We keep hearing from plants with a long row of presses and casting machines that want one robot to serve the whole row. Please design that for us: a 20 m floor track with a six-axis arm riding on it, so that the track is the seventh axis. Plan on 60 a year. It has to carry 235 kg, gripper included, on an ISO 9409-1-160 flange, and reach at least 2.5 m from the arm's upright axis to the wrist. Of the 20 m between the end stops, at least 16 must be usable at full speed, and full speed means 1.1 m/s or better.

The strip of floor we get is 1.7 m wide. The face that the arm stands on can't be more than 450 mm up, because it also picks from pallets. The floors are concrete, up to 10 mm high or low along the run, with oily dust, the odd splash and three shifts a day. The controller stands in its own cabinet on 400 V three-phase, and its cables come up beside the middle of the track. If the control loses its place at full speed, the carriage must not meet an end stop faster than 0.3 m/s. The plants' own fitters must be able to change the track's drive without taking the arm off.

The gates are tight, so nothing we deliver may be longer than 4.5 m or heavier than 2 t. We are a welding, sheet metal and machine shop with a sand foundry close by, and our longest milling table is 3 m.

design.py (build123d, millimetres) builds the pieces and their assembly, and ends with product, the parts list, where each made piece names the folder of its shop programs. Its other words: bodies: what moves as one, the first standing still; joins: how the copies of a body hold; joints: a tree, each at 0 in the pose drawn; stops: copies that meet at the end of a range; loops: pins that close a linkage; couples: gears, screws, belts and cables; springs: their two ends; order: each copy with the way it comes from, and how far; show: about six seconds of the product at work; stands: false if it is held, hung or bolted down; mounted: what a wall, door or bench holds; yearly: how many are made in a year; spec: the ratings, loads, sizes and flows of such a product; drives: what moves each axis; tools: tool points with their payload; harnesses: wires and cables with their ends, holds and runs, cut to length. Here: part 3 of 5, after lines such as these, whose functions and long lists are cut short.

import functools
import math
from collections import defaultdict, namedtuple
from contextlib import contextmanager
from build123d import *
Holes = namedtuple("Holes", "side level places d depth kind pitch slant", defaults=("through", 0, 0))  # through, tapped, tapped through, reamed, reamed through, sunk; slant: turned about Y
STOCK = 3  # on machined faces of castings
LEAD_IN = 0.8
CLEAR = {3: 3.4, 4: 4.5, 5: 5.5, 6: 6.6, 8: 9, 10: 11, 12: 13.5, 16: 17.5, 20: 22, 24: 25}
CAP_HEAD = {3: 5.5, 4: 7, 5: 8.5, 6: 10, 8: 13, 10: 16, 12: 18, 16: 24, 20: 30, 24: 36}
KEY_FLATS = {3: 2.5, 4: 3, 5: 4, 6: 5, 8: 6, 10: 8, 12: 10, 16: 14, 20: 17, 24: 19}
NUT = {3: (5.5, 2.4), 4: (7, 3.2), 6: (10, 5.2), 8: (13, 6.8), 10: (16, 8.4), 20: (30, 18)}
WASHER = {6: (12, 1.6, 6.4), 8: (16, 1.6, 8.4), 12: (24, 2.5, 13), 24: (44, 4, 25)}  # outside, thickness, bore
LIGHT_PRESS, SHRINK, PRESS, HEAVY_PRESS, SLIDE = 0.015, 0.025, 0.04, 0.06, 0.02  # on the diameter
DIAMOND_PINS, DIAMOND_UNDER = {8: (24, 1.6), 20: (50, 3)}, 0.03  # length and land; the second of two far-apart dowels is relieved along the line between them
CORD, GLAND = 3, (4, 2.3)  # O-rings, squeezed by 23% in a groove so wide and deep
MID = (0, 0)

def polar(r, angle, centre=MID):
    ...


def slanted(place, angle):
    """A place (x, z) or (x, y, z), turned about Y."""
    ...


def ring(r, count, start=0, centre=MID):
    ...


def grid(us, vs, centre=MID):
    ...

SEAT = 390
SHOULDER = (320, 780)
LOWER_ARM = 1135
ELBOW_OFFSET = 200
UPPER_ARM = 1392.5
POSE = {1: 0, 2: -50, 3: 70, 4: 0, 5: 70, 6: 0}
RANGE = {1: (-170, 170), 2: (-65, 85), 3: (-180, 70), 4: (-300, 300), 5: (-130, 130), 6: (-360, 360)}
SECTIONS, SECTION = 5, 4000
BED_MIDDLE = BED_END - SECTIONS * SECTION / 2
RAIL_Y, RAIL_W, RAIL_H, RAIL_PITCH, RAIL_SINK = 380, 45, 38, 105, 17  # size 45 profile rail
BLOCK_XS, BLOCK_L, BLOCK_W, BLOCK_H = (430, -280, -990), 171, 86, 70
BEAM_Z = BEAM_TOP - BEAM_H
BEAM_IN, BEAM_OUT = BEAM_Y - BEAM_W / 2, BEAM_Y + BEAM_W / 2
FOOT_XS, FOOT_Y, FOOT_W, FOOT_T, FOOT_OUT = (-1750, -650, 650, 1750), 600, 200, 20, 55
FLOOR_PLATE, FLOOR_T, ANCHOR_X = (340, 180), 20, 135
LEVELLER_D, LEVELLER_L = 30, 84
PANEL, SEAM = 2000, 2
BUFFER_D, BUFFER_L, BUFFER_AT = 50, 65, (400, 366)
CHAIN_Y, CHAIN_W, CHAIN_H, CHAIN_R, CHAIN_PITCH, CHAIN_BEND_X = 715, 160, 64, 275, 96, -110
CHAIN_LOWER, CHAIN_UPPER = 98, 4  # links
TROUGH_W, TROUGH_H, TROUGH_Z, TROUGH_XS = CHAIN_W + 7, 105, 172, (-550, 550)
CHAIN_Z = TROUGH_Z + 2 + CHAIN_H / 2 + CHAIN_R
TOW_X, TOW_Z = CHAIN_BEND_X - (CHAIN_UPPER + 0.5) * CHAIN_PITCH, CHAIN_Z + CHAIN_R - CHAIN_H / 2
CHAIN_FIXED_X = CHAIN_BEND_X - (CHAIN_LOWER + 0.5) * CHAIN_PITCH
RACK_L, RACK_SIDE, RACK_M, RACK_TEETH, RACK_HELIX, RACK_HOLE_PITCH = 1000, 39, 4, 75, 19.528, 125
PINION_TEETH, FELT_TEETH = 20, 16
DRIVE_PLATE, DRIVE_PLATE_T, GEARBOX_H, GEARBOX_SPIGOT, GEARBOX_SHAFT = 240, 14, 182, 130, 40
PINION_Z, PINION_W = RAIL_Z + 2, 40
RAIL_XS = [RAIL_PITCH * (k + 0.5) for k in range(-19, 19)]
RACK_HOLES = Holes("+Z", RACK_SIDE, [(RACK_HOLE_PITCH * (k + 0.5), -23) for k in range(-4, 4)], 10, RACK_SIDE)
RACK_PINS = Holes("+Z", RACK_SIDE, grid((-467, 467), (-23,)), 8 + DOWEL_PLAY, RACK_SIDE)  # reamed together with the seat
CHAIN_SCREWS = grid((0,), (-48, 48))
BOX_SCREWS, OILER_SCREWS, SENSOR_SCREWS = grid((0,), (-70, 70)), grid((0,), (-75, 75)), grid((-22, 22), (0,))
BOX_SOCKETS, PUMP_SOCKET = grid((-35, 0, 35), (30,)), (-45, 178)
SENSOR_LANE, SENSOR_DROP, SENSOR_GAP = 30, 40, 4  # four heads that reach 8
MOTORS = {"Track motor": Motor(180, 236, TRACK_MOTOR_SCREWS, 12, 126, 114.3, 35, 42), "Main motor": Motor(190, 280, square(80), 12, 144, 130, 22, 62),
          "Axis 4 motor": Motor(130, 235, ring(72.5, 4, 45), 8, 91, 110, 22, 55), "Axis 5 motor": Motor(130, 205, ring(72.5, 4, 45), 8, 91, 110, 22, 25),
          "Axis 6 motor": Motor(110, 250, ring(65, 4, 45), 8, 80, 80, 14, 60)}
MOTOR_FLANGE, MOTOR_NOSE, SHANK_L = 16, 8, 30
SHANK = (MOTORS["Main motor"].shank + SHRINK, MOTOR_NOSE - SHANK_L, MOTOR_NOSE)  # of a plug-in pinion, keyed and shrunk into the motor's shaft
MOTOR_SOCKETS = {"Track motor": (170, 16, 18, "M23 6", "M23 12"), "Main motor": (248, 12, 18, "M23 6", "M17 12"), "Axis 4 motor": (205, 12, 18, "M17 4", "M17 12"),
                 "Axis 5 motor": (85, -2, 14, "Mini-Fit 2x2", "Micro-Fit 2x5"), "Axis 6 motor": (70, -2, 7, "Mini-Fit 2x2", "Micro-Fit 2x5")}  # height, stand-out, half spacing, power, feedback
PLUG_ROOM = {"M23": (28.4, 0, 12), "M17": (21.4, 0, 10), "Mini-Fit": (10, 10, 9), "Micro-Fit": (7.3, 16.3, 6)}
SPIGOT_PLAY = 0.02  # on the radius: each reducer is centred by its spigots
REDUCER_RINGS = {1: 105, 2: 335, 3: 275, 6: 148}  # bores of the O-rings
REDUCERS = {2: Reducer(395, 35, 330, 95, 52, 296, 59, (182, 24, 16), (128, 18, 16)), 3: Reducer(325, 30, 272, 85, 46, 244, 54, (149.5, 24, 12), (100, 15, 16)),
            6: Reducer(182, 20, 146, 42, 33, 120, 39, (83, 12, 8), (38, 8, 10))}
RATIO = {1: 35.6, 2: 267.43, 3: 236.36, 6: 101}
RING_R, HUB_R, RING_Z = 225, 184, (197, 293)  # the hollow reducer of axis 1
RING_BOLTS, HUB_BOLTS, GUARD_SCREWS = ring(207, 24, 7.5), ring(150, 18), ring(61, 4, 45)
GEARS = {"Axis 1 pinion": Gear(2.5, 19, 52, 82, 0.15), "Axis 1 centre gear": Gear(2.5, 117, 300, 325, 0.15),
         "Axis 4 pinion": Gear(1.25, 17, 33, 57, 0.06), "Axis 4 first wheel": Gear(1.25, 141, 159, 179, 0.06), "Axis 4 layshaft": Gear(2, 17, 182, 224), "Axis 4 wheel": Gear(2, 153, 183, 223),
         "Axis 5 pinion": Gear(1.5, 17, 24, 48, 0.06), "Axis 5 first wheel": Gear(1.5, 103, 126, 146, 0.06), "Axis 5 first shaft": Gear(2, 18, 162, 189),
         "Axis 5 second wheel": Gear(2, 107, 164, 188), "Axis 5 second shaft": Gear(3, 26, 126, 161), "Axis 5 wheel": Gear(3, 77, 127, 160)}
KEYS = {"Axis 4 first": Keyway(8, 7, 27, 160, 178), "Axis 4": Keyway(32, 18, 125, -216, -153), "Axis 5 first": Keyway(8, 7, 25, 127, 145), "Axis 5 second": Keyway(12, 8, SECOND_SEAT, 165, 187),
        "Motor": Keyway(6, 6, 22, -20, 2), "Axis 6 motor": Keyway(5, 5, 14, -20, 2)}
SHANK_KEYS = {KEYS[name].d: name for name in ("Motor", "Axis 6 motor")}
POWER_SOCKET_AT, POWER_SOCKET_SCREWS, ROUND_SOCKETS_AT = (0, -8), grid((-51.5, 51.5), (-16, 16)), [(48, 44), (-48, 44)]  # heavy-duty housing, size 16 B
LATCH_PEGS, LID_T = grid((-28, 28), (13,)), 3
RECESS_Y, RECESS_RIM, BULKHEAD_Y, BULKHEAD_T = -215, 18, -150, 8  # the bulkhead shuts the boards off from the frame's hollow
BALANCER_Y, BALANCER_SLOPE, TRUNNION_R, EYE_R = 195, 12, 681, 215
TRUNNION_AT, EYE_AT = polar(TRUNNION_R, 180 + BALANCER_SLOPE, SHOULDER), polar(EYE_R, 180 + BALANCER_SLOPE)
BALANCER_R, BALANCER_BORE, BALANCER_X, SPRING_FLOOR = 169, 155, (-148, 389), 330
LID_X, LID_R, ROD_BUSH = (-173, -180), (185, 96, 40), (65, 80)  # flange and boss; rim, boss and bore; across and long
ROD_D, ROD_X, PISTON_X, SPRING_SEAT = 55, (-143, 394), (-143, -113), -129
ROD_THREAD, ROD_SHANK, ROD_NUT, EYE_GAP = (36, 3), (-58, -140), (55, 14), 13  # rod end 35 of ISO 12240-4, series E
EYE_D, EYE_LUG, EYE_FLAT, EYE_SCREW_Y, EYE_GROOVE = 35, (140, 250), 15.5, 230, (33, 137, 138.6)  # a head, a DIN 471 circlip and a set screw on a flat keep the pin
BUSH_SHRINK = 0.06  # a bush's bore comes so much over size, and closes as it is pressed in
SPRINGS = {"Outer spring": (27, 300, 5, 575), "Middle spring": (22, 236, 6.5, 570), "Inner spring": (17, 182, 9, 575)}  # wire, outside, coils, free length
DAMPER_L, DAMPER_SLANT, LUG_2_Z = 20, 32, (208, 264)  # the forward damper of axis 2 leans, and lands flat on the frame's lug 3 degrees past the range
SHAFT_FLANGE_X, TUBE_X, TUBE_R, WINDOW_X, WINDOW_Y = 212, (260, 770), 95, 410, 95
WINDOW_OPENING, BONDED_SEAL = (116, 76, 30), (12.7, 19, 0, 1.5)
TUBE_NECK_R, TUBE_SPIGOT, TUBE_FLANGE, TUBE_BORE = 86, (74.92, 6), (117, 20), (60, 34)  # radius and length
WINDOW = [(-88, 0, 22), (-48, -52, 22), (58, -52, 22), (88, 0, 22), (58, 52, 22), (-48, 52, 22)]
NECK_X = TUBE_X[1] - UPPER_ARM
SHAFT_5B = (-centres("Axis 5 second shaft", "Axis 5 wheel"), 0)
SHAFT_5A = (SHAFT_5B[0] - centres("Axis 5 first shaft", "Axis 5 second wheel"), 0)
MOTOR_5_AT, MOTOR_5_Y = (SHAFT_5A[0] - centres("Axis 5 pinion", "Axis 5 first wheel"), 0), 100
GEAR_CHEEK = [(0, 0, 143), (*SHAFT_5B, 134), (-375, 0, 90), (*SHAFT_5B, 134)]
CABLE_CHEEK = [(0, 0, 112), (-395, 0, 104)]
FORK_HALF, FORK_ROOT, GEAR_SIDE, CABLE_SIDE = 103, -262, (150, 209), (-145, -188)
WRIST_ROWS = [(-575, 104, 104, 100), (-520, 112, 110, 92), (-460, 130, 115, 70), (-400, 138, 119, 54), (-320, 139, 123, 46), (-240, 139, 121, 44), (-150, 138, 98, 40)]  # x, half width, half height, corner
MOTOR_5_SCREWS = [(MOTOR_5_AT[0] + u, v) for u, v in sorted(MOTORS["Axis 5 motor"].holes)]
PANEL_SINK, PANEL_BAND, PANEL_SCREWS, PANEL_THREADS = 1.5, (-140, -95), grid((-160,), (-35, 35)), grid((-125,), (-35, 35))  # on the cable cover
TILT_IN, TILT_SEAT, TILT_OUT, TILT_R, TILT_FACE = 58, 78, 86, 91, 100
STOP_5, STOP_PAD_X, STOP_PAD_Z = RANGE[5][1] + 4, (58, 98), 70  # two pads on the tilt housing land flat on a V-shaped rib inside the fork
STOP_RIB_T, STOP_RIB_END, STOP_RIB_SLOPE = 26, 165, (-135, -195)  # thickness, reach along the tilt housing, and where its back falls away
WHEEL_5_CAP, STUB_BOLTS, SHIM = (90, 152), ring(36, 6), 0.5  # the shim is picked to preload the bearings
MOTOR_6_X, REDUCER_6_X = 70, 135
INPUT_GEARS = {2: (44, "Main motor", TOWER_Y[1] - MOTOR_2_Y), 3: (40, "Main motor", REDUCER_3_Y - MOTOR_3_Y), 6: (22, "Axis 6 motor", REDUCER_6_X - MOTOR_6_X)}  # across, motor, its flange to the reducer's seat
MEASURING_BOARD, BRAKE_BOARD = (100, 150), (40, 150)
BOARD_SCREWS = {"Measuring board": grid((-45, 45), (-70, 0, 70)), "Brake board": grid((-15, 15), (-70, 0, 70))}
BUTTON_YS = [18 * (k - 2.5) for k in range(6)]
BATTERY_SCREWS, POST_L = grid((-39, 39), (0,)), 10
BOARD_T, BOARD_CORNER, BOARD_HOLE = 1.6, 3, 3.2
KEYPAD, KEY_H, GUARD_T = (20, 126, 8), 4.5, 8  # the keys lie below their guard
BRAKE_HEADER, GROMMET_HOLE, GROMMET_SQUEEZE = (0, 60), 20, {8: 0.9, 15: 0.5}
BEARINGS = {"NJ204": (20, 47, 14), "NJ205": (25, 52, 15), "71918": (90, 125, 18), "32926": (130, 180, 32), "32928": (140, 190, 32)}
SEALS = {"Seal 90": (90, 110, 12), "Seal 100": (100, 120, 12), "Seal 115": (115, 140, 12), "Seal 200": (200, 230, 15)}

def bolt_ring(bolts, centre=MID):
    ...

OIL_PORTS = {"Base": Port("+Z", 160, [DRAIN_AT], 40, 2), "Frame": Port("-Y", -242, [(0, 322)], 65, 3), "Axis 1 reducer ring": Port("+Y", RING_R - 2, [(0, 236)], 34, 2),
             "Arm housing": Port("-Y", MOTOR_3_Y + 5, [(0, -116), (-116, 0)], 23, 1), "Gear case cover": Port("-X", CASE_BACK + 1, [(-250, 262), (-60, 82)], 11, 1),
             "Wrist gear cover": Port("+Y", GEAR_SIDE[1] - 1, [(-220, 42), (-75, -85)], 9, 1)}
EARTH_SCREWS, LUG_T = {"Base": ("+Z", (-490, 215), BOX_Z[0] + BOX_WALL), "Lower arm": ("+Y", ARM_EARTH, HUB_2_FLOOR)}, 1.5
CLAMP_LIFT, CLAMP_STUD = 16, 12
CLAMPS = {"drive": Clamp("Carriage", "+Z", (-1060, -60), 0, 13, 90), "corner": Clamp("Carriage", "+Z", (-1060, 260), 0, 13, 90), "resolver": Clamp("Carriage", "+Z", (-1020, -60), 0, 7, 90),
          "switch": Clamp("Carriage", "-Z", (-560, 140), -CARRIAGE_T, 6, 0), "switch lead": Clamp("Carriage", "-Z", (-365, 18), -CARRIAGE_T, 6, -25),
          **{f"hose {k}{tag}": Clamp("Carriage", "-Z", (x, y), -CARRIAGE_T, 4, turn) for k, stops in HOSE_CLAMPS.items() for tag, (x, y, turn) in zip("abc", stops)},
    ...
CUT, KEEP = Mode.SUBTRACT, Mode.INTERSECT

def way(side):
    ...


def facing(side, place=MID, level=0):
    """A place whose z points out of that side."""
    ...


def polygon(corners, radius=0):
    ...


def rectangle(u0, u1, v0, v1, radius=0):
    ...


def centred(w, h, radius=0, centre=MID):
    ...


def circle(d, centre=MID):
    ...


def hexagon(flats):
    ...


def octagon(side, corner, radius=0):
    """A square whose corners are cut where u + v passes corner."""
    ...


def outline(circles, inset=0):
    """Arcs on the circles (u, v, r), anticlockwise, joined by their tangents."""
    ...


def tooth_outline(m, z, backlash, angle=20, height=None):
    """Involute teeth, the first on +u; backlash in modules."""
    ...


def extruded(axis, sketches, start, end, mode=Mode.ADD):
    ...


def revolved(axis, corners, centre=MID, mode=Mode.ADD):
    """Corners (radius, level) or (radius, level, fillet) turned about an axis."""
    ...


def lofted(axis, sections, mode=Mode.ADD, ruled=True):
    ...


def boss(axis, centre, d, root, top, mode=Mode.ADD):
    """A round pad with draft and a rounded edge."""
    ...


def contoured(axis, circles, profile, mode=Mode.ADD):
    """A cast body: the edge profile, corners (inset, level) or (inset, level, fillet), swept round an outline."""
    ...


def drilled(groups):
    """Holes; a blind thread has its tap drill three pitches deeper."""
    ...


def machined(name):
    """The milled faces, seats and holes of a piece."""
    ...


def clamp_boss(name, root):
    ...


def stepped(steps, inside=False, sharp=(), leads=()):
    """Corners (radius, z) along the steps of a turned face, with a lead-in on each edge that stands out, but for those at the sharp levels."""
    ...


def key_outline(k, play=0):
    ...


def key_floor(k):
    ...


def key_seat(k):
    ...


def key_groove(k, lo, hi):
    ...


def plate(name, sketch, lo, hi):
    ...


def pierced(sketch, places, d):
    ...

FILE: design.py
def arm_tube_body(stock):
    (rear, front), r, spigot, flange, bore = TUBE_X, TUBE_R, TUBE_SPIGOT[0] + stock, TUBE_FLANGE[0] + stock, TUBE_BORE[0] - stock
    back, tip = front - TUBE_FLANGE[1] - stock, front + TUBE_SPIGOT[1] + stock
    grown = lambda f: polygon([(WINDOW_X + u * (1 + f / 88), v * (1 + f / 52), c) for u, v, c in WINDOW])
    with BuildPart() as tube:
        revolved("X", [(0, rear - stock), (101, rear - stock), (101, rear + 32, 4), (r, rear + 40, 10), (r, 560, 30), (TUBE_NECK_R, 590, 30), (TUBE_NECK_R, back), (flange, back), (flange, front + stock),
                       (spigot, front + stock), (spigot, tip - LEAD_IN), (spigot - LEAD_IN, tip), (0, tip)])
        for s in (1, -1):
            lofted("Y", [(s * 55, grown(20)), (s * (WINDOW_Y + STOCK), grown(5))])
            contoured("Y", [(630, 0, 20), (655, 0, 20)], [(-2, s * 78), (0, s * 90, 2), (5, s * 90)])
        revolved("X", [(0, rear - 9), (bore + LEAD_IN, rear - 9), (bore + LEAD_IN, rear), (bore, rear + LEAD_IN), (bore, rear + TUBE_BORE[1]), (66, rear + TUBE_BORE[1]),
                       (82, rear + 50, 10), (82, 550, 20), (72, 585, 20), (72, front - 40, 10), (66, front - 25), (66, front + 12), (0, front + 12)], mode=CUT)
        extruded("Y", centred(*WINDOW_OPENING, (WINDOW_X, 0)), -110, 110, CUT)
    return tube.part


def make_arm_tube():
    with BuildPart() as tube:
        add(arm_tube_body(0))
        machined("Arm tube")
    return tube.part


def fork_gap(wall=0):
    return polygon([(FORK_ROOT - wall, -FORK_HALF - wall, 70 + wall), (200, -FORK_HALF - wall), (200, FORK_HALF + wall), (FORK_ROOT - wall, FORK_HALF + wall, 70 + wall)])


def stop_rib():
    """Each leg is the stop for one way of axis 5, and the buttress for the other."""
    flanks, crest = (STOP_PAD_Z, STOP_PAD_Z + STOP_RIB_T), TILT_IN + 2
    nose, crotch = ((-z / math.sin(math.radians(STOP_5)), 0) for z in flanks)
    leg = [slanted((STOP_RIB_END, -z), STOP_5) for z in flanks]
    with BuildPart() as rib:
        extruded("Y", polygon([(*nose, 4), *leg, crotch, *((x, -z) for x, z in reversed(leg))], 10), crest, FORK_HALF + 2)
        extruded("Z", polygon([(STOP_RIB_SLOPE[0], crest), (STOP_RIB_SLOPE[1], FORK_HALF), (STOP_RIB_SLOPE[1], crest)]), -100, 100, CUT)
    return rib.part


@functools.cache
def wrist_housing_casting():
    rib = stop_rib()
    rows = lambda wall, count: [(x, centred(2 * (w - wall), 2 * (h - wall), r - wall)) for x, w, h, r in WRIST_ROWS[:count]]
    with BuildPart() as motor_room:
        lofted("X", rows(12, 6), ruled=False)
        extruded("Z", rectangle(-700, FORK_ROOT + 20, -200, MOTOR_5_Y - STOCK).cut(fork_gap(14)), -200, 200, KEEP)
        revolved("X", [(0, NECK_X - 9), (72, NECK_X - 9), (72, NECK_X + 34), (86, -572), (0, -572)])
    with BuildPart() as housing:
        lofted("X", rows(0, 7), ruled=False)
        revolved("X", [(0, NECK_X - STOCK), (117, NECK_X - STOCK), (117, NECK_X + 36, 4), (108, NECK_X + 44, 6), (107.5, -566, 6), (98, -556), (0, -556)])
        contoured("Y", GEAR_CHEEK, [(12, FORK_HALF - 2), (1, FORK_HALF - 2, 9), (0, GEAR_SIDE[0] + STOCK)])
        contoured("Y", CABLE_CHEEK, [(0, CABLE_SIDE[0] - STOCK), (1, 2 - FORK_HALF, 9), (12, 2 - FORK_HALF)])
        extruded("Z", fork_gap(), -200, 200, CUT)
        add(motor_room.part, mode=CUT)
        clamp_boss("neck", -100)
        contoured("Y", GEAR_CHEEK, [(26, 120), (20, 120, 3), (19, 160)], CUT)
        extruded("Y", [circle(16, p) for p in MOTOR_5_SCREWS[:2]], 120, 132, CUT)
        contoured("Y", CABLE_CHEEK, [(17, -160), (18, -125, 3), (26, -125)], CUT)
        extruded("Y", outline([(-398, 0, 80), (MOTOR_5_AT[0], 0, 85)]), -130, -60, CUT)
        for s in (1, -1):
            boss("Y", MID, 170, s * (FORK_HALF + 2), s * 94)
        boss("Y", MID, 160, 118, 123)
        boss("Y", SHAFT_5B, 72, 118, 123 + STOCK)
        boss("Y", SHAFT_5B, 72, FORK_HALF + 2, FORK_HALF - 2)
        boss("Y", SHAFT_5A, 64, 118, 123 + STOCK)
        add(rib)
        revolved("Y", [(0, -130), (59.5, -130), (59.5, -110), (52, -110), (52, 110), (59.5, 110), (59.5, 130), (0, 130)], mode=CUT)
        extruded("Y", circle(104, MOTOR_5_AT), 90, 125, CUT)
    return housing.part


def make_wrist_housing():
    with BuildPart() as housing:
        add(wrist_housing_casting())
        machined("Wrist housing")
    return housing.part


@functools.cache
def wrist_gear_cover_casting():
    joint, face = GEAR_SIDE
    with BuildPart() as cover:
        contoured("Y", GEAR_CHEEK, [(0, joint - STOCK), (1.2, 186, 16), (27, face, 16), (45, face)])
        contoured("Y", GEAR_CHEEK, [(20, joint - 9), (22, face - 10, 9), (45, face - 10)], CUT)
        for centre, d in ((SHAFT_5B, 72), (SHAFT_5A, 64)):
            boss("Y", centre, d + 6, face - 8, 191 - STOCK)
            boss("Y", centre, d + 10, face - 2, face + 4)
        revolved("Y", [(66, face - 2), (84, face - 2), (79, face + 4, 2), (70, face + 4, 2)])
    return cover.part


def make_wrist_gear_cover():
    with BuildPart() as cover:
        add(wrist_gear_cover_casting())
        machined("Wrist gear cover")
    return cover.part


@functools.cache
def wrist_cable_cover_casting():
    joint, face = CABLE_SIDE
    with BuildPart() as panel:  # sunk, with a band across it
        contoured("Y", CABLE_CHEEK, [(45, face - 1), (48, face + PANEL_SINK)])
        extruded("Z", polygon([(PANEL_BAND[0] + 2, face - 2), (PANEL_BAND[1] - 2, face - 2), (PANEL_BAND[1] + 2, face + 2), (PANEL_BAND[0] - 2, face + 2)]), -100, 100, CUT)
    with BuildPart() as cover:
        contoured("Y", CABLE_CHEEK, [(0, joint + STOCK), (1, joint - 16, 14), (34, face, 16), (50, face)])
        contoured("Y", CABLE_CHEEK, [(21, joint + 9), (22, joint - 22, 6), (38, face + 7, 10), (52, face + 7)], CUT)
        add(panel.part, mode=CUT)
        for screw, spare in zip(PANEL_SCREWS, PANEL_THREADS):
            contoured("Y", [(*screw, 9), (*spare, 7)], [(0, face + 6), (1, face + PANEL_SINK + 12)])
    return cover.part


def make_wrist_cable_cover():
    with BuildPart() as cover:
        add(wrist_cable_cover_casting())
        machined("Wrist cable cover")
    return cover.part


@functools.cache
def tilt_housing_casting():
    with BuildPart() as housing:
        extruded("Y", polygon([(-58, -58, 57), (90, -58), (90, 58), (-58, 58, 57)]), -TILT_OUT, TILT_OUT)
        revolved("X", [(0, -70), (104, -70), (104, 25), (TILT_R - 2, 62), (TILT_R - 2, 95), (0, 95)], mode=KEEP)
        revolved("X", [(0, 40), (78, 40, 3), (80, 52), (TILT_R, 62, 8), (TILT_R, TILT_FACE + STOCK), (0, TILT_FACE + STOCK)])
        extruded("Y", rectangle(*STOP_PAD_X, -STOP_PAD_Z, STOP_PAD_Z, 3), 0, TILT_OUT)  # stop pads
        extruded("X", octagon(2 * TILT_IN, 104.5, 3), -70, MOTOR_6_X, CUT)
        extruded("X", circle(144), MOTOR_6_X - 1, 110, CUT)
        extruded("Y", circle(54), -90, 0, CUT)
    return housing.part


def make_tilt_housing():
    with BuildPart() as housing:
        add(tilt_housing_casting())
        machined("Tilt housing")
    return housing.part


# ---- Standard parts
def cap_screw(d, length):
    with BuildPart() as screw:
        r, head = d / 2, CAP_HEAD[d] / 2
        revolved("Z", [(0, -length), (r - 0.5, -length), (r, 0.5 - length), (r, 0), (head, 0), (head, 0.9 * d), (head - 0.1 * d, d), (0, d)])
        extruded("Z", hexagon(KEY_FLATS[d]), 0.45 * d, d, CUT)
    return screw.part


def button_screw(d, length):
    with BuildPart() as screw:
        revolved("Z", [(0, -length), (d / 2, -length), (d / 2, 0), (0.875 * d, 0), (0.875 * d, 0.15 * d), (0.45 * d, 0.55 * d), (0, 0.55 * d)])
        extruded("Z", hexagon(d / 1.5), 0.2 * d, d, CUT)
    return screw.part


def nut(d, flats=None, height=None):
    with BuildPart() as body:
        extruded("Z", hexagon(flats or NUT[d][0]).cut(circle(d)), 0, height or NUT[d][1])
    return body.part


def hex_bolt(d, length):
    with BuildPart() as bolt:
        extruded("Z", hexagon(NUT[d][0]), 0, 0.63 * d)
        extruded("Z", circle(d), -length, 0)
    return bolt.part


def sleeve(bore, d, lo, hi):
    with BuildPart() as body:
        revolved("Z", [(bore / 2, lo), (d / 2, lo), (d / 2, hi), (bore / 2, hi)])
    return body.part


def round_part(corners):
    with BuildPart() as body:
        revolved("Z", corners)
    return body.part


def dowel(d, length):
    return round_part([(0, 0), (0.4 * d, 0), (d / 2, 0.1 * d), (d / 2, length - 0.1 * d), (0.4 * d, length), (0, length)])


def standard(name):
    """A standard part, by the designation of its piece."""
    family, size = STANDARD[name].split()
    sizes = [int(v) for v in size.lstrip("M").split("x")]
    return {"ISO4762": cap_screw, "ISO7380": button_screw, "ISO4017": hex_bolt, "ISO4032": nut, "ISO2338": dowel, "ISO4026": set_screw,
            "ISO7089": lambda d: sleeve(WASHER[d][2], WASHER[d][0], 0, WASHER[d][1]), "ORING": o_ring}[family](*sizes)


def o_ring(bore, cord):
    with BuildPart() as body:
        Torus((bore + cord) / 2, cord / 2)
    return body.part


def gland(bore, face=0):
    """The groove for an O-ring, in a face that looks to -z."""
    extruded("Z", circle(bore + CORD + GLAND[0]).cut(circle(bore + CORD - GLAND[0])), face, face + GLAND[1], CUT)


def set_screw(d, length):
    with BuildPart() as screw:
        extruded("Z", circle(d), -length, 0)
        extruded("Z", hexagon(d / 2), -d / 2, 0, CUT)
    return screw.part


def parallel_key(k):
    with BuildPart() as key:
        extruded("X", key_outline(k), key_floor(k), key_floor(k) + k.h)
    return key.part


def bearing_ring(size, outer):
    """Each ring runs to the middle of the rolling elements."""
    bore, d, w = BEARINGS[size]
    race, ball = (bore + d) / 4 + (0.03 if outer else -0.03), (d - bore) / 14
    edge, corner = (d / 2, d / 2 - 0.5) if outer else (bore / 2, bore / 2 + 0.5)
    side = race + ball * (0.6 if outer else -1)
    return round_part([(edge, 0.5), (corner, 0), (side, 0), (side, 0.15 * w), (race - ball, 0.25 * w), (race + ball, 0.4 * w), (race + ball, 0.6 * w), (race - ball, 0.75 * w), (side, 0.85 * w), (side, w), (corner, w), (edge, w - 0.5)])


def lip_seal(name):
    r, big, w = SEALS[name][0] / 2, SEALS[name][1] / 2 + 0.15, SEALS[name][2]
    return round_part([(r + 1.5, 0), (big, 0), (big, w), (big - 2, w), (big - 2, 2), (r + 3, 2), (r + 3, 0.8 * w), (r + 1, 0.8 * w), (r - 0.4, 0.7 * w), (r - 0.4, 0.6 * w)])


def make_sealing_cap():
    r = WHEEL_5_CAP[0] / 2 + 0.15
    return round_part([(0, 6), (r - 2, 6), (r - 2, 0), (r, 0), (r, 8, 0.5), (0, 8)])


def make_rod_bush():
    return sleeve(ROD_D + BUSH_SHRINK, ROD_BUSH[0] + HEAVY_PRESS, 0, ROD_BUSH[1])


def make_trunnion_bush():
    bore, seat = (50 + BUSH_SHRINK) / 2, (58 + HEAVY_PRESS) / 2
    return round_part([(bore, -20), (seat, -20), (seat, 0), (35, 0), (35, 3), (bore, 3)])


def make_circlip():
    ears = grid((-19.5,), (-4.5, 4.5))
    with BuildPart() as clip:
        extruded("Z", [circle(39, (0.9, 0)), *(circle(6, p) for p in ears)], 0, 1.5)
        extruded("Z", [circle(EYE_GROOVE[0]), rectangle(-25, 0, -1.75, 1.75), *(circle(2.5, p) for p in ears)], 0, 1.5, CUT)
    return clip.part


def grommet(bore):
    r = GROMMET_HOLE / 2 + GROMMET_SQUEEZE[bore]
    return round_part([(bore / 2, -BULKHEAD_T), (r - 1.5, -BULKHEAD_T), (r, 2 - BULKHEAD_T), (r, 0), (r + 2, 0), (r + 2, 2.5, 1), (bore / 2, 2.5)])


def make_earth_stud():
    return round_part([(0, 0), (9, 0), (9, 8), (4, 8), (4, 19), (0, 19)])


def make_oil_plug():
    with BuildPart() as plug:
        revolved("Z", [(0, -10), (7, -10), (7, 0), (9.5, 0), (9.5, 3), (0, 3)])
        extruded("Z", hexagon(6), -4, 3, CUT)
    return plug.part


def make_shaft_nut():
    with BuildPart() as body:
        revolved("Z", [(60, 0), (69, 0), (77.5, 4), (77.5, 20), (68, 20), (68, 26, 2), (60, 26)])
        extruded("Z", [centred(12, 12, 0, p) for p in ring(78, 4)], 0, 20, CUT)
    return body.part


# ---- Bought units of the track
def make_levelling_screw():
    with BuildPart() as screw:
        extruded("Z", circle(LEVELLER_D), 0, LEVELLER_L - 18)
        extruded("Z", hexagon(32), LEVELLER_L - 18, LEVELLER_L)
        extruded("Z", circle(17), 0, LEVELLER_L, CUT)
    return screw.part


def make_anchor():
    # stud, washer and nut; the 125 of it in the concrete are left off
    with BuildPart() as anchor:
        revolved("Z", [(0, -FLOOR_T), (8, -FLOOR_T), (8, 0), (15, 0), (15, 3), (8, 3), (8, 22), (0, 22)])
        extruded("Z", hexagon(24), 3, 17)
    return anchor.part


def rail_section(play=0):
    w, waist, h = RAIL_W / 2 + play, 16.5 + play, RAIL_H
    half = [(w, -play), (w, 0.42 * h), (waist, 0.55 * h), (waist, 0.66 * h), (w, 0.8 * h), (w, h - 2 + play), (w - 2, h + play)]
    return polygon(half + [(-y, z) for y, z in half[::-1]])


def rail(length, places):
    with BuildPart() as bar:
        extruded("X", rail_section(), -length / 2, length / 2)
        drilled([Holes("+Z", RAIL_H, grid(places, (0,)), 14, RAIL_H), Holes("+Z", RAIL_H, grid(places, (0,)), 20, RAIL_SINK, "sunk")])
    return bar.part


def make_rail():
    return rail(SECTION, RAIL_XS)


def make_end_rail():
    return rail(SECTION / 2, [x + SECTION / 4 for x in RAIL_XS if x < 0])


def make_guide_block():
    with BuildPart() as block:
        extruded("X", rectangle(-BLOCK_W / 2, BLOCK_W / 2, 9.5, BLOCK_H, 1.5), -64.5, 64.5)
        extruded("X", rectangle(1 - BLOCK_W / 2, BLOCK_W / 2 - 1, 9.5, BLOCK_H - 11, 3), -BLOCK_L / 2, BLOCK_L / 2)  # end caps with wipers
        extruded("X", rail_section(0.05), -BLOCK_L, BLOCK_L, CUT)
        machined("Guide block")
    return block.part


def make_rack():
    """Pitch line on y = 0; the teeth point to +y."""
    pitch, lean = RACK_L / RACK_TEETH, math.tan(math.radians(RACK_HELIX))
    flank = math.tan(math.radians(20)) / math.cos(math.radians(RACK_HELIX))
    half = lambda y: pitch / 4 + 0.04 + y * flank
    gap = polygon([(-half(-1.25 * RACK_M), -1.25 * RACK_M), (half(-1.25 * RACK_M), -1.25 * RACK_M), (half(RACK_M + 1), RACK_M + 1), (-half(RACK_M + 1), RACK_M + 1)])
    tool = Solid.extrude(gap, Vector(lean, 0, 1) * (RACK_SIDE + 2))
    with BuildPart() as bar:
        extruded("X", rectangle(RACK_M - RACK_SIDE, RACK_M, 0, RACK_SIDE), -RACK_L / 2, RACK_L / 2)
        add([Pos(-RACK_L / 2 + pitch * k - lean, 0, -1) * tool for k in range(-1, RACK_TEETH + 1)], mode=CUT)
        drilled([RACK_HOLES, RACK_HOLES._replace(d=15, depth=9, kind="sunk"), RACK_PINS])
    return bar.part


def helical_gear(teeth, width, bore, keyed):
    m, helix = RACK_L / RACK_TEETH / math.pi, math.radians(RACK_HELIX)
    section = tooth_outline(m, teeth, 0.02, math.degrees(math.atan(math.tan(math.radians(20)) / math.cos(helix))), RACK_M)
    with BuildPart() as gear:
        lofted("Z", [(z, Rot(0, 0, math.degrees(z * math.tan(helix) * 2 / (m * teeth))) * section) for z in (width * k / 4 for k in range(5))], ruled=False)
        extruded("Z", circle(bore), -1, width + 1, CUT)
        if keyed:
            extruded("Z", rectangle(0, bore / 2 + 3.3, -6, 6), -1, width + 1, CUT)
    return gear.part


def make_pinion():
    return helical_gear(PINION_TEETH, PINION_W, GEARBOX_SHAFT, True)


def make_felt_gear():
    return helical_gear(FELT_TEETH, 32, 12.1, False)


def make_felt_spindle():
    with BuildPart() as spindle:
        revolved("Z", [(0, -70), (10, -70), (10, -67.2), (6, -67.2), (6, -34.8), (5, -34.8), (5, 14), (0, 14)])
        extruded("Z", hexagon(22), -34.8, 0)
    return spindle.part


def make_gearbox():
    with BuildPart() as case:
        revolved("Z", [(0, -12), (GEARBOX_SPIGOT / 2 - 0.02, -12), (GEARBOX_SPIGOT / 2 - 0.02, 0), (62, 0), (62, 45), (69, 52), (69, 120), (62, 126), (62, 140), (80, 156), (0, 156)])
        extruded("Z", centred(142, 142, 12), 0, 18)
        extruded("Z", centred(180, 180, 22), GEARBOX_H - 26, GEARBOX_H)
        revolved("Z", [(0, -13), (27.55, -13), (27.55, 49.9), (55, 49.9), (55, 112), (25.05, 112), (25.05, GEARBOX_H - 5), (57.15, GEARBOX_H - 5), (57.15, GEARBOX_H), (0, GEARBOX_H)], mode=CUT)
        machined("Gearbox")
    return case.part


def make_gearbox_output():
    """The planet carrier with its keyed shaft."""
    end = PINION_Z + 1 - SEAT - DRIVE_PLATE_T
    with BuildPart() as carrier:
        revolved("Z", [(0, end), (GEARBOX_SHAFT / 2, end), (GEARBOX_SHAFT / 2, end + PINION_W - 1), (27.5, end + PINION_W - 1), (27.5, 50), (54, 50), (54, 111.9), (10.1, 111.9), (10.1, 70), (0, 70)])
        extruded("Z", rectangle(0, GEARBOX_SHAFT / 2 + 3, -6, 6), end + 2, end + PINION_W - 3)
        machined("Gearbox output")
    return carrier.part


def make_gearbox_sun():
    return round_part([(0, 70.1), (10, 70.1), (10, 113), (25, 113), (25, GEARBOX_H - 8), (17.5, GEARBOX_H - 8), (17.5, 120), (0, 120)])


def make_buffer():
    return round_part([(0, -20), (5, -20), (5, 0), (BUFFER_D / 2, 0), (BUFFER_D / 2, BUFFER_L, 6), (0, BUFFER_L)])


def make_damper():
    return round_part([(0, -10), (4, -10), (4, 0), (20, 0), (18, DAMPER_L, 3), (0, DAMPER_L)])


def chain_pins():
    """(x, z) of each pin, from the fixed end round the bend to the tow arm."""
    low, high = CHAIN_Z - CHAIN_R, CHAIN_Z + CHAIN_R
    return ([(CHAIN_BEND_X - CHAIN_PITCH * k, low) for k in range(CHAIN_LOWER + 1, 0, -1)] + [polar(CHAIN_R, 20 * k - 90, (CHAIN_BEND_X, CHAIN_Z)) for k in range(10)]
            + [(CHAIN_BEND_X - CHAIN_PITCH * k, high) for k in range(1, CHAIN_UPPER + 2)])


def chain_run(pins, bracket, x, z):
    """Links from pin to pin; the one at index bracket (0 or -1) is bolted down at x, z, and the one at the other end laps with the next run."""
    w, h = CHAIN_W / 2, CHAIN_H / 2
    links = [Pos((a[0] + b[0]) / 2, (a[1] + b[1]) / 2) * Rot(0, 0, math.degrees(math.atan2(b[1] - a[1], b[0] - a[0]))) for a, b in zip(pins, pins[1:])]
    edge = lambda s: [tuple((link * Pos(u, s * v)).position)[:2] for link, u, v in [(links[0], -CHAIN_PITCH / 2 - 6, h - 12)]
                      + [(link, u, v) for link in links for u, v in ((-36, h), (36, h), (CHAIN_PITCH / 2, h - 12))]]
    bars = [link * centred(44, 6, 0, (0, s * (h - 7))) for link in links[1:-1] for s in (1, -1)]
    with BuildPart() as chain:
        for s in (1, -1):
            extruded("Y", polygon(edge(-1) + edge(1)[::-1]), s * (w - 15), s * w)
            extruded("Y", circle(2 * CHAIN_PITCH, pins[~bracket]), s * (w - 7.5), s * (w - 15 if bracket else w), CUT)
        extruded("Y", [*bars, centred(44, 7, 0, (x, z + 3.5))], 15 - w, w - 15)
        drilled([Holes("+Z", z + 7, [(x, v) for _, v in CHAIN_SCREWS], CLEAR[8], 7)])
    return chain.part


def make_chain_lower_run():
    return chain_run(chain_pins()[:CHAIN_LOWER + 4], 0, CHAIN_FIXED_X, TROUGH_Z + 2)


def make_chain_loop():
    return chain_run(chain_pins()[CHAIN_LOWER + 3:], -1, TOW_X, TOW_Z)


def make_oil_pump():
    """Hangs on y = 0 by two ears."""
    with BuildPart() as pump:
        extruded("Y", rectangle(-46, 46, 165, 195, 4), -8, 0)
        extruded("Z", rectangle(-27, 27, -92, -3, 8), 160, 200)
        revolved("Z", [(0, 198), (46, 198), (46, 225), (42, 225), (42, 352, 8), (30, 380, 6), (0, 380)], (0, -52))
        extruded("X", circle(12, PUMP_SOCKET), 27, 37)
        machined("Oil pump")
    return pump.part


def make_junction_box():
    with BuildPart() as box:
        extruded("Z", centred(90, 120, 8), 0, 60)
        extruded("Z", centred(84, 114, 5), 4, 57, CUT)
        extruded("Z", centred(40, 160, 6), 0, 4)
        extruded("Z", centred(92, 122, 9).cut(centred(89, 119, 7.5)), 47, 48, CUT)
        extruded("X", [circle(12, p) for p in BOX_SOCKETS], 45, 55)
        drilled([Holes("+Z", 4, BOX_SCREWS, CLEAR[6], 4)])
    return box.part


def make_oil_distributor():
    with BuildPart() as block:
        extruded("Z", pierced(centred(30, 170, 3), OILER_SCREWS, CLEAR[6]), -20, 0)
    return block.part


def make_limit_switch():
    with BuildPart() as switch:
        extruded("Z", pierced(centred(60, 4 * SENSOR_LANE, 4), SENSOR_SCREWS, CLEAR[6]), -30, 0)
        extruded("Z", [circle(18, (0, k * SENSOR_LANE)) for k in (-1.5, -0.5, 0.5, 1.5)], -SENSOR_DROP, -30)
    return switch.part


# ---- Motors: the flange's face is z = 0 and the shaft points to -z
def motor_room(m):
    """Radius of the rotor, and where rotor, brake and resolver end."""
    return 0.24 * m.side, m.length - m.cap - 48, m.length - m.cap - 8, m.length - m.cap + 16


def motor_case(name):
    m = MOTORS[name]
    r, rotor, brake, resolver = motor_room(m)
    half, (height, stand, spacing, *plugs) = m.side / 2, MOTOR_SOCKETS[name]
    with BuildPart() as case:
        extruded("Z", pierced(centred(m.side, m.side, 0.12 * m.side), m.holes, CLEAR[m.screw]), 0, MOTOR_FLANGE)
        extruded("Z", circle(m.spigot - 0.04), -3.5, 0)
        extruded("Z", octagon(m.side - 4, m.corner - 1, 5), MOTOR_FLANGE, m.length - m.cap)
        if name == "Track motor":
            revolved("Z", [(0, m.length - m.cap), (52, m.length - m.cap), (48, m.length, 8), (0, m.length)])
        else:
            gland(m.spigot + 5)
            lofted("Z", [(z, octagon(m.side - 2 * d, m.corner + 0.5 - 1.5 * d, 6)) for z, d in ((m.length - m.cap, 0), (m.length - 4, 0), (m.length, 4))])
            extruded("Z", [Rot(0, 0, a) * centred(5, 3, 0, (half - 2, s * v * m.side)) for a in (0, 90, 180, 270) for s in (1, -1) for v in (0.08, 0.12, 0.16)], 30, m.length - m.cap - 12, CUT)
            extruded("Z", [circle(7, p) for p in ring(half - 11, 4)], m.length, m.length + 2)  # screws of the end cover
        if stand > 0:
            extruded("X", centred(74, 36, 8, (0, height)), half - 4, half + stand)
        for plug, v in zip(plugs, (-spacing, spacing)):
            w, h, depth = PLUG_ROOM[plug.split()[0]]
            extruded("X", centred(w, h, 0, (v, height)) if h else circle(w, (v, height)).cut(circle(w - 7, (v, height))), half + stand - depth, half + stand, CUT)
        journal = m.shank / 2 + 8.05
        revolved("Z", [(0, -4), (journal, -4), (journal, 24.9), (r + 0.5, 24.9), (r + 0.5, rotor + 0.1), (journal, rotor + 0.1), (journal, rotor + 10), (r + 8, rotor + 10), (r + 8, brake), (26, brake), (26, resolver), (0, resolver)], mode=CUT)
    return case.part


def motor_rotor(name):
    m = MOTORS[name]
    r, rotor, brake, resolver = motor_room(m)
    journal, shank, floor = m.shank / 2 + 8, m.shank / 2, SHANK_L - MOTOR_NOSE + 1
    nose = [(0, -60), (shank, -60), (shank, -4), (journal, -4)] if name == "Track motor" else [(0, floor), (shank, floor), (shank, 0.2 - MOTOR_NOSE), (shank + 0.2, -MOTOR_NOSE), (journal, -MOTOR_NOSE)]
    with BuildPart() as body:
        revolved("Z", [*nose, (journal, 25), (r, 25), (r, rotor), (journal, rotor), (journal, brake - 1), (8, brake - 1), (8, resolver - 1), (0, resolver - 1)])
        if m.shank in SHANK_KEYS:
            key_groove(KEYS[SHANK_KEYS[m.shank]], -MOTOR_NOSE, floor)
    return body.part


def motor_brake(name):
    r, rotor, brake, _ = motor_room(MOTORS[name])
    return sleeve(MOTORS[name].shank + 17, 2 * r + 16, rotor + 10, brake)


def make_resolver():
    return sleeve(17, 52, 0, 24)


# ---- Reducers
def reducer_case(n):
    r = REDUCERS[n]
    bore, body = r.output / 2 + 0.03, r.body / 2 - SPIGOT_PLAY
    with BuildPart() as case:
        revolved("Z", [(bore, -r.back), (body - 1, -r.back), (body, 1 - r.back), (body, 0), (r.flange / 2, 0), (r.flange / 2, r.thick), (body, r.thick), (body, r.front), (bore, r.front),
                       (bore, 20.1), (bore + 5, 20.1), (bore + 5, -20.1), (bore, -20.1)])
        gland(REDUCER_RINGS[n])
        drilled([Holes("+Z", r.thick, bolt_ring(r.case_bolts), CLEAR[r.case_bolts[2]], r.thick)])
    return case.part


def reducer_output(n):
    r = REDUCERS[n]
    out, bore = r.output / 2 - SPIGOT_PLAY, INPUT_GEARS[n][0] / 2 + 0.5
    with BuildPart() as output:
        revolved("Z", [(bore, -r.back), (out, -r.back), (out, -20), (out + 5, -20), (out + 5, 20), (out, 20), (out, r.face - 0.5), (out - 0.5, r.face), (0, r.face), (0, 26 - r.back), (bore, 26 - r.back)])
        machined(f"Axis {n} reducer output")
    return output.part

def input_gear(n):
    """From the motor's flange, on z = 0, into the reducer."""
    d, name, seat = INPUT_GEARS[n]
    shank, end = MOTORS[name].shank, seat - REDUCERS[n].back + 24
    with BuildPart() as gear:
        revolved("Z", [(0, SHANK[1]), *stepped([(shank + SHRINK, *SHANK[1:]), (d, MOTOR_NOSE, end)]), (0, end)])
        key_seat(KEYS[SHANK_KEYS[shank]])
    return gear.part


def make_axis_1_reducer_ring():
    (lo, hi), bore = RING_Z, HUB_R + 0.05
    with BuildPart() as case:
        revolved("Z", [(bore, lo + 7), (RING_R + 6, lo + 7), (RING_R + 6, lo + 16), (RING_R - SPIGOT_PLAY, lo + 22), (RING_R - SPIGOT_PLAY, hi - 1), (RING_R - 1, hi), (bore, hi), (bore, hi - 19.9), (bore + 6, hi - 19.9), (bore + 6, lo + 29.9), (bore, lo + 29.9)])
        drilled([Holes("-Z", lo + 7, RING_BOLTS, CLEAR[12], hi - lo), Holes("-Z", lo + 7, RING_BOLTS, 20, 13, "sunk")])
        machined("Axis 1 reducer ring")
    return case.part


def make_axis_1_reducer_hub():
    (lo, hi), r = RING_Z, HUB_R - SPIGOT_PLAY
    with BuildPart() as hub:
        revolved("Z", [(50.05, lo), (r - 1, lo), (r, lo + 1), (r, lo + 30), (r + 6, lo + 30), (r + 6, hi - 20), (r, hi - 20), (r, hi - 3), (66.05, hi - 3), (66.05, 260.1), (72.1, 260.1), (72.1, 239.9), (50.05, 239.9)])
        gland(REDUCER_RINGS[1], lo)
        machined("Axis 1 reducer hub")
    return hub.part


def make_axis_1_centre_gear():
    g = GEARS["Axis 1 centre gear"]
    with BuildPart() as gear:
        extruded("Z", tooth_outline(g.m, g.z, g.thinned / g.m), g.lo, g.hi)
        revolved("Z", [(0, 240), (72, 240), (72, 260), (66, 260), (66, g.lo), (0, g.lo)])
        extruded("Z", circle(104), 240, g.hi, CUT)
    return gear.part


def make_rod_end():
    """The eye's axis is y; the shank points to -x."""
    r, (start, tip) = ROD_THREAD[0] / 2, ROD_SHANK
    with BuildPart() as end:
        extruded("Y", circle(82), -10.5, 10.5)
        extruded("Y", circle(42), -12.5, 12.5)
        revolved("X", [(0, tip), (r, tip), (r, start), (10, -48), (0, -48)])
        extruded("X", circle(2 * r - 1) & centred(21, 2 * r), start, -34)
        extruded("Y", circle(35.03), -15, 15, CUT)
    return end.part


def diamond_pin(d):
    """A dowel whose free half bears on two lands only, and so has play along x."""
    (length, land), r, head = DIAMOND_PINS[d], d / 2, (d - DIAMOND_UNDER) / 2
    with BuildPart() as pin:
        revolved("Z", [(0, 0), (0.4 * d, 0), (r, 0.1 * d), (r, length / 2), (head, length / 2), (head, length - 0.1 * d), (0.4 * d, length), (0, length)])
        for s in (1, -1):
            extruded("Z", polygon([(s * land / 2, r), (s * d / 3, 0), (s * land / 2, -r), (s * d, -r), (s * d, r)]), length / 2, length, CUT)
    return pin.part


def coil_spring(name, length):
    wire, outside, _, _ = SPRINGS[name]
    return sleeve(outside - 2 * wire, outside, 0, length)


# ---- Electrics
def make_power_socket():
    with BuildPart() as socket:
        extruded("Z", pierced(centred(113, 45, 4), POWER_SOCKET_SCREWS, CLEAR[4]), 0, 5)
        extruded("Z", centred(93.5, 43, 6), 5, 28)
        extruded("Y", [circle(5, p) for p in LATCH_PEGS], -22.2, 22.2)
        extruded("Z", centred(84, 34, 3), -14, 0)
        extruded("Z", centred(85, 35, 3), 16, 28, CUT)
        extruded("Z", [circle(3.5, p) for p in grid(range(-32, 33, 8), (-12, 12)) + grid(range(-30, 31, 10), (-4, 4))], 6, 16, CUT)
    return socket.part


def make_power_plug():
    """A hood with its gland at the side."""
    with BuildPart() as plug:
        extruded("Z", centred(85, 35, 3), 16, 28)
        lofted("Z", [(28, centred(93.5, 43, 6)), (82, centred(93.5, 43, 6)), (90, centred(76, 38, 6, (8, 0)))])
        extruded("X", Pos(0, 60) * hexagon(34), 46, 72)
        for s in (1, -1):
            extruded("Y", [centred(14, 48, 3, (u, v + 18)).cut(circle(5.1, (u, v))) for u, v in LATCH_PEGS], s * 21.6, s * 22.8)
            extruded("Y", [circle(8, (u, v + 36)) for u, v in LATCH_PEGS], s * 21, s * 24)
    return plug.part


def cable_clamp(bore):
    """Two lined half rings on an M8 stud; the cable runs along x."""
    centre = (0, CLAMP_LIFT + bore / 2)
    with BuildPart() as body:
        extruded("Z", circle(8), -CLAMP_STUD, 0)
        extruded("Z", hexagon(13), 0, CLAMP_LIFT - 1)
        extruded("X", circle(bore + 7, centre), -9, 9)
        extruded("X", centred(bore + 19, 5, 0, centre), -8, 8)
        extruded("X", circle(bore, centre), -9, 9, CUT)
    return body.part


def clamp_post(length):
    with BuildPart() as post:
        extruded("Z", circle(8), -CLAMP_STUD, 0)
        extruded("Z", hexagon(17), 0, length)
        extruded("Z", circle(8), length - CLAMP_STUD - 3, length, CUT)
    return post.part


def make_round_socket():
    return round_part([(0, -14), (10, -14), (10, 0), (14, 0), (14, 4), (11.5, 4), (11.5, 18), (9.5, 18), (9.5, 6), (8, 6), (8, 18), (0, 18)])


def board_blank(name, size):
    return plate(name, pierced(centred(*size, BOARD_CORNER), BOARD_SCREWS[name], BOARD_HOLE), 0, BOARD_T)


def make_measuring_board():
    return board_blank("Measuring board", MEASURING_BOARD)


def make_brake_board():
    return board_blank("Brake board", BRAKE_BOARD)


def make_button_strip():
    with BuildPart() as strip:
        extruded("Z", centred(*KEYPAD), 0, 2)
        for v in BUTTON_YS:
            revolved("Z", [(0, -7.75), (2.5, -7.75), (2.5, 0), (6.5, 0), (6, KEY_H, 2), (0, KEY_H)], (0, v))
    return strip.part


def make_battery():
    with BuildPart() as pack:
        extruded("Z", centred(64, 36, 8), 0, 36)
        extruded("Z", pierced(centred(88, 14, 3), BATTERY_SCREWS, CLEAR[3]), 0, 5)
    return pack.part


def make_outer_spring():
    return coil_spring("Outer spring", SPRING_L)


def make_middle_spring():
    return coil_spring("Middle spring", SPRING_L)


def make_inner_spring():
    return coil_spring("Inner spring", SPRING_L)


# ---- Where each copy sits, in the order of assembly
# Screws, studs and the piston get thread locker, which also seals the threads that open into oil.
# Flange sealant closes the two gear covers, the ring of reducer 1 and the joint of shaft and arm tube.
PLACES, BODIES, STANDARD = defaultdict(list), defaultdict(list, bed=[]), {}
JOINS, JOINTS, COUPLES, DRIVES, STEPS, HOLDS, LUGS = [], [], [], [], [[]], {}, {}
FAMILIES = {"ISO4762": "Cap screw", "ISO7380": "Button screw", "ISO4017": "Hex bolt", "ISO4032": "Nut", "ISO2338": "Dowel", "ISO7089": "Washer", "ISO4026": "Set screw", "ORING": "O-ring"}
FLIP, ABOUT = Rot(180, 0, 0), Rot(0, 0, 180)


def point(frame, *xyz):
    return [round(v, 4) for v in (frame * Pos(*xyz or (0, 0, 0))).position]


def toward(frame, direction="+Z"):
    return [round(v, 7) for v in ((frame * Pos(*way(direction) if isinstance(direction, str) else direction)).position - frame.position).normalized()]


def copies_of(name, body, places):
    places = places if isinstance(places, list) else [places]
    names = [f"{name}-{len(PLACES[name]) + k + 1}" for k in range(len(places))]
    PLACES[name] += places
    BODIES[body] += names
    return names


def step(names, direction, travel):
    STEPS[-1].append({"put": names, "from": direction, "travel": travel} if STEPS[-1] else {"put": names})


def put(name, body, places, side="+Z", travel=150):
    """Copies that come in along a side of their own; those that come the same way share a step."""
    names, ways = copies_of(name, body, places), defaultdict(list)
    for copy, place in zip(names, PLACES[name][-len(names):]):
        ways[tuple(toward(place, side))].append(copy)
    for direction, together in ways.items():
        step(together, list(direction), travel)
    return names if isinstance(places, list) else names[0]


def fasten(size, body, places, clear=30):
    name = FAMILIES[size.split()[0]] + " " + size.split()[1]
    STANDARD[name] = size
    return put(name, body, places, "+Z", clear + (int(size.split("x")[1]) if "x" in size else 0))


def lay_ring(bore, body, face):
    """An O-ring, stuck on its sealing face with grease."""
    fasten(f"ORING {bore}x{CORD}", body, face * Pos(0, 0, GLAND[1] / 2), 320)


def plug_ports(piece, body, frame):
    port = OIL_PORTS[piece]
    put("Oil plug", body, on(frame, port.side, port.places, port.seat), travel=30)


def by_way_of(frame, *moves):
    """Gives the last step several moves, from its place outward."""
    STEPS[-1][-1] = {"put": STEPS[-1][-1]["put"], "path": [[round(v * math.hypot(*move), 3) for v in toward(frame, move)] for move in moves]}


def on(frame, side, places, level):
    return [frame * facing(side, p, level) for p in places]


def join(kind, copies, *others):
    JOINS.extend([copy, other, kind] for copy in (copies if isinstance(copies, list) else [copies]) for other in others)


@contextmanager
def group(name, frame, side, travel):
    STEPS.append([])
    yield
    steps = STEPS.pop()
    STEPS[-1].append({"group": name, "steps": steps})
    STEPS[-1].append({"put": ["@" + name], "from": toward(frame, side), "travel": travel})


def hinge(name, parent, body, frame, side, **more):
    JOINTS.append({"name": name, "type": "hinge", "on": parent, "moves": body, "at": point(frame), "axis": toward(frame, side), **more})


def axis(n, parent, body, frame, side):
    hinge(f"axis {n}", parent, body, frame, side, range=[end - POSE[n] for end in RANGE[n]])


def couple(follower, driver, ratio, between, **more):
    COUPLES.append({"follows": follower, "drive": driver, "ratio": ratio, "between": between, **more})


def mesh(follower, driver, pinion, wheel):
    couple(follower, driver, -GEARS[wheel].z / GEARS[pinion].z, [pinion + "-1", wheel + "-1"])


def motor(name, joint, body, place, rated, peak, speed, shaft=None):
    """A servo motor with its brake and resolver; gives the rotor, which may stand turned to shaft."""
    case, rotor = copies_of(name, body, place) + copies_of(name + " rotor", joint + " rotor", shaft or place)
    inner = copies_of(name + " brake", body, place) + copies_of(name + " resolver", body, place * Pos(0, 0, motor_room(MOTORS[name])[2]))
    step([case, rotor, *inner], toward(place), 120)
    hinge(joint + " rotor", body, joint + " rotor", place, "-Z")
    DRIVES.append({"joint": joint, "by": [case, rotor], "rated": rated, "peak": peak, "speed": speed, "brake": True})
    return rotor


def arm_motor(n, name, body, place, gear, gear_place, *rating):
    """On the bench the gear is chilled and slid into the motor's shaft with its key; then both go in together."""
    turning = f"axis {n} rotor"
    lay_ring(MOTORS[name].spigot + 5, body, place)
    with group(f"motor {n}", place, "+Z", 320 if n == 5 else 150):
        rotor = motor(name, f"axis {n}", body, place, *rating, gear_place * FLIP)
        with group(f"motor gear {n}", gear_place, "+Z", 50):
            join("press", put(gear, turning, gear_place), rotor)
            put(SHANK_KEYS[MOTORS[name].shank] + " key", turning, gear_place, "+X", 20)
    motor_screws(name, body, place)


def motor_screws(name, body, place):
    m = MOTORS[name]
    fasten("ISO4762 M12x40" if m.screw == 12 else "ISO4762 M8x30", body, on(place, "+Z", m.holes, MOTOR_FLANGE), m.length)


def hold(name, body, place, bore):
    HOLDS[name] = {"by": put(f"Cable clamp {bore}", body, place, travel=20), "at": point(place, 0, 0, CLAMP_LIFT + bore / 2), "along": toward(place, "+X")}


def fit_clamps(piece, body, frame):
    for name, c in CLAMPS.items():
        if c.piece == piece:
            place = frame * facing(c.side, c.place, c.level) * Rot(0, 0, c.turn)
            if c.post:
                put(f"Clamp post {c.post}", body, place, travel=40)
            if name == "neck":
                by_way_of(frame, (0, 0, 50), (-150, 0, 0))
            hold(name, body, place * Pos(0, 0, c.post), c.bore)
    if piece in EARTH_SCREWS:
        seat = frame * facing(*EARTH_SCREWS[piece])
        LUGS[piece] = fasten("ISO4762 M6x10", body, seat * Pos(0, 0, LUG_T)), seat


def bearing(size, fixed, turning, place, side="+Z"):
    """Gives the outer and the inner ring."""
    rings = copies_of(f"Bearing {size} outer", fixed, place) + copies_of(f"Bearing {size} inner", turning, place)
    step(rings, toward(place, side), 500 if size == "32928" else 160)
    return rings


def reducer(n, case_body, output_body, place, bolt):
    parts = copies_of(f"Axis {n} reducer case", case_body, place) + copies_of(f"Axis {n} reducer output", output_body, place * Rot(0, 0, {2: POSE[2], 3: -POSE[3], 6: POSE[6]}[n]))
    lay_ring(REDUCER_RINGS[n], case_body, place)
    step(parts, toward(place), 330)
    fasten(bolt, case_body, on(place, "+Z", bolt_ring(REDUCERS[n].case_bolts), REDUCERS[n].thick))
    couple(f"axis {n} rotor", f"axis {n}", RATIO[n] * (-1 if n == 3 else 1), [f"Axis {n} input gear-1", parts[1]], unit=True)


TRACK = Rot(0, 0, -90)
BASE = TRACK * Pos(0, 0, SEAT)
FRAME = BASE * Rot(0, 0, POSE[1])
LOWER = FRAME * Pos(SHOULDER[0], 0, SHOULDER[1]) * Rot(0, POSE[2], 0)
ELBOW = LOWER * Pos(0, 0, LOWER_ARM) * Rot(0, POSE[3], 0)
UPPER = ELBOW * Pos(0, 0, ELBOW_OFFSET) * Rot(POSE[4], 0, 0)
WRIST = UPPER * Pos(UPPER_ARM, 0, 0)
TILT = WRIST * Rot(0, POSE[5], 0)
TOOL = TILT * Rot(POSE[6], 0, 0)
EYE_NOW = polar(EYE_R, 180 + BALANCER_SLOPE - POSE[2], SHOULDER)
PULLED_OUT = math.dist(EYE_NOW, TRUNNION_AT) - (TRUNNION_R - EYE_R)
BALANCER = FRAME * Pos(TRUNNION_AT[0], BALANCER_Y, TRUNNION_AT[1]) * Rot(0, -math.degrees(math.atan2(EYE_NOW[1] - TRUNNION_AT[1], EYE_NOW[0] - TRUNNION_AT[0])), 0)
ROD = BALANCER * Pos(PULLED_OUT, 0, 0)
SPRING_L = round(SPRING_FLOOR - SPRING_SEAT - PULLED_OUT, 2)
BED = TRACK * Pos(BED_MIDDLE, 0, 0)
SIDES = (Location(), ABOUT)  # far side, near side
SECTION_FRAMES = [BED * Pos(SECTION * (SECTIONS // 2 - k), 0, 0) for k in range(SECTIONS)]
PANEL_FRAMES = [BED * Pos(PANEL * (SECTIONS - 0.5 - k), 0, 0) for k in range(2 * SECTIONS)]
EARTH = TRACK * facing("+Y", (CHAIN_FIXED_X + 100, BEAM_Z + 45), BEAM_OUT)
FEET = [frame * side * Pos(x, FOOT_Y, 0) for frame in SECTION_FRAMES for side in SIDES for x in FOOT_XS]
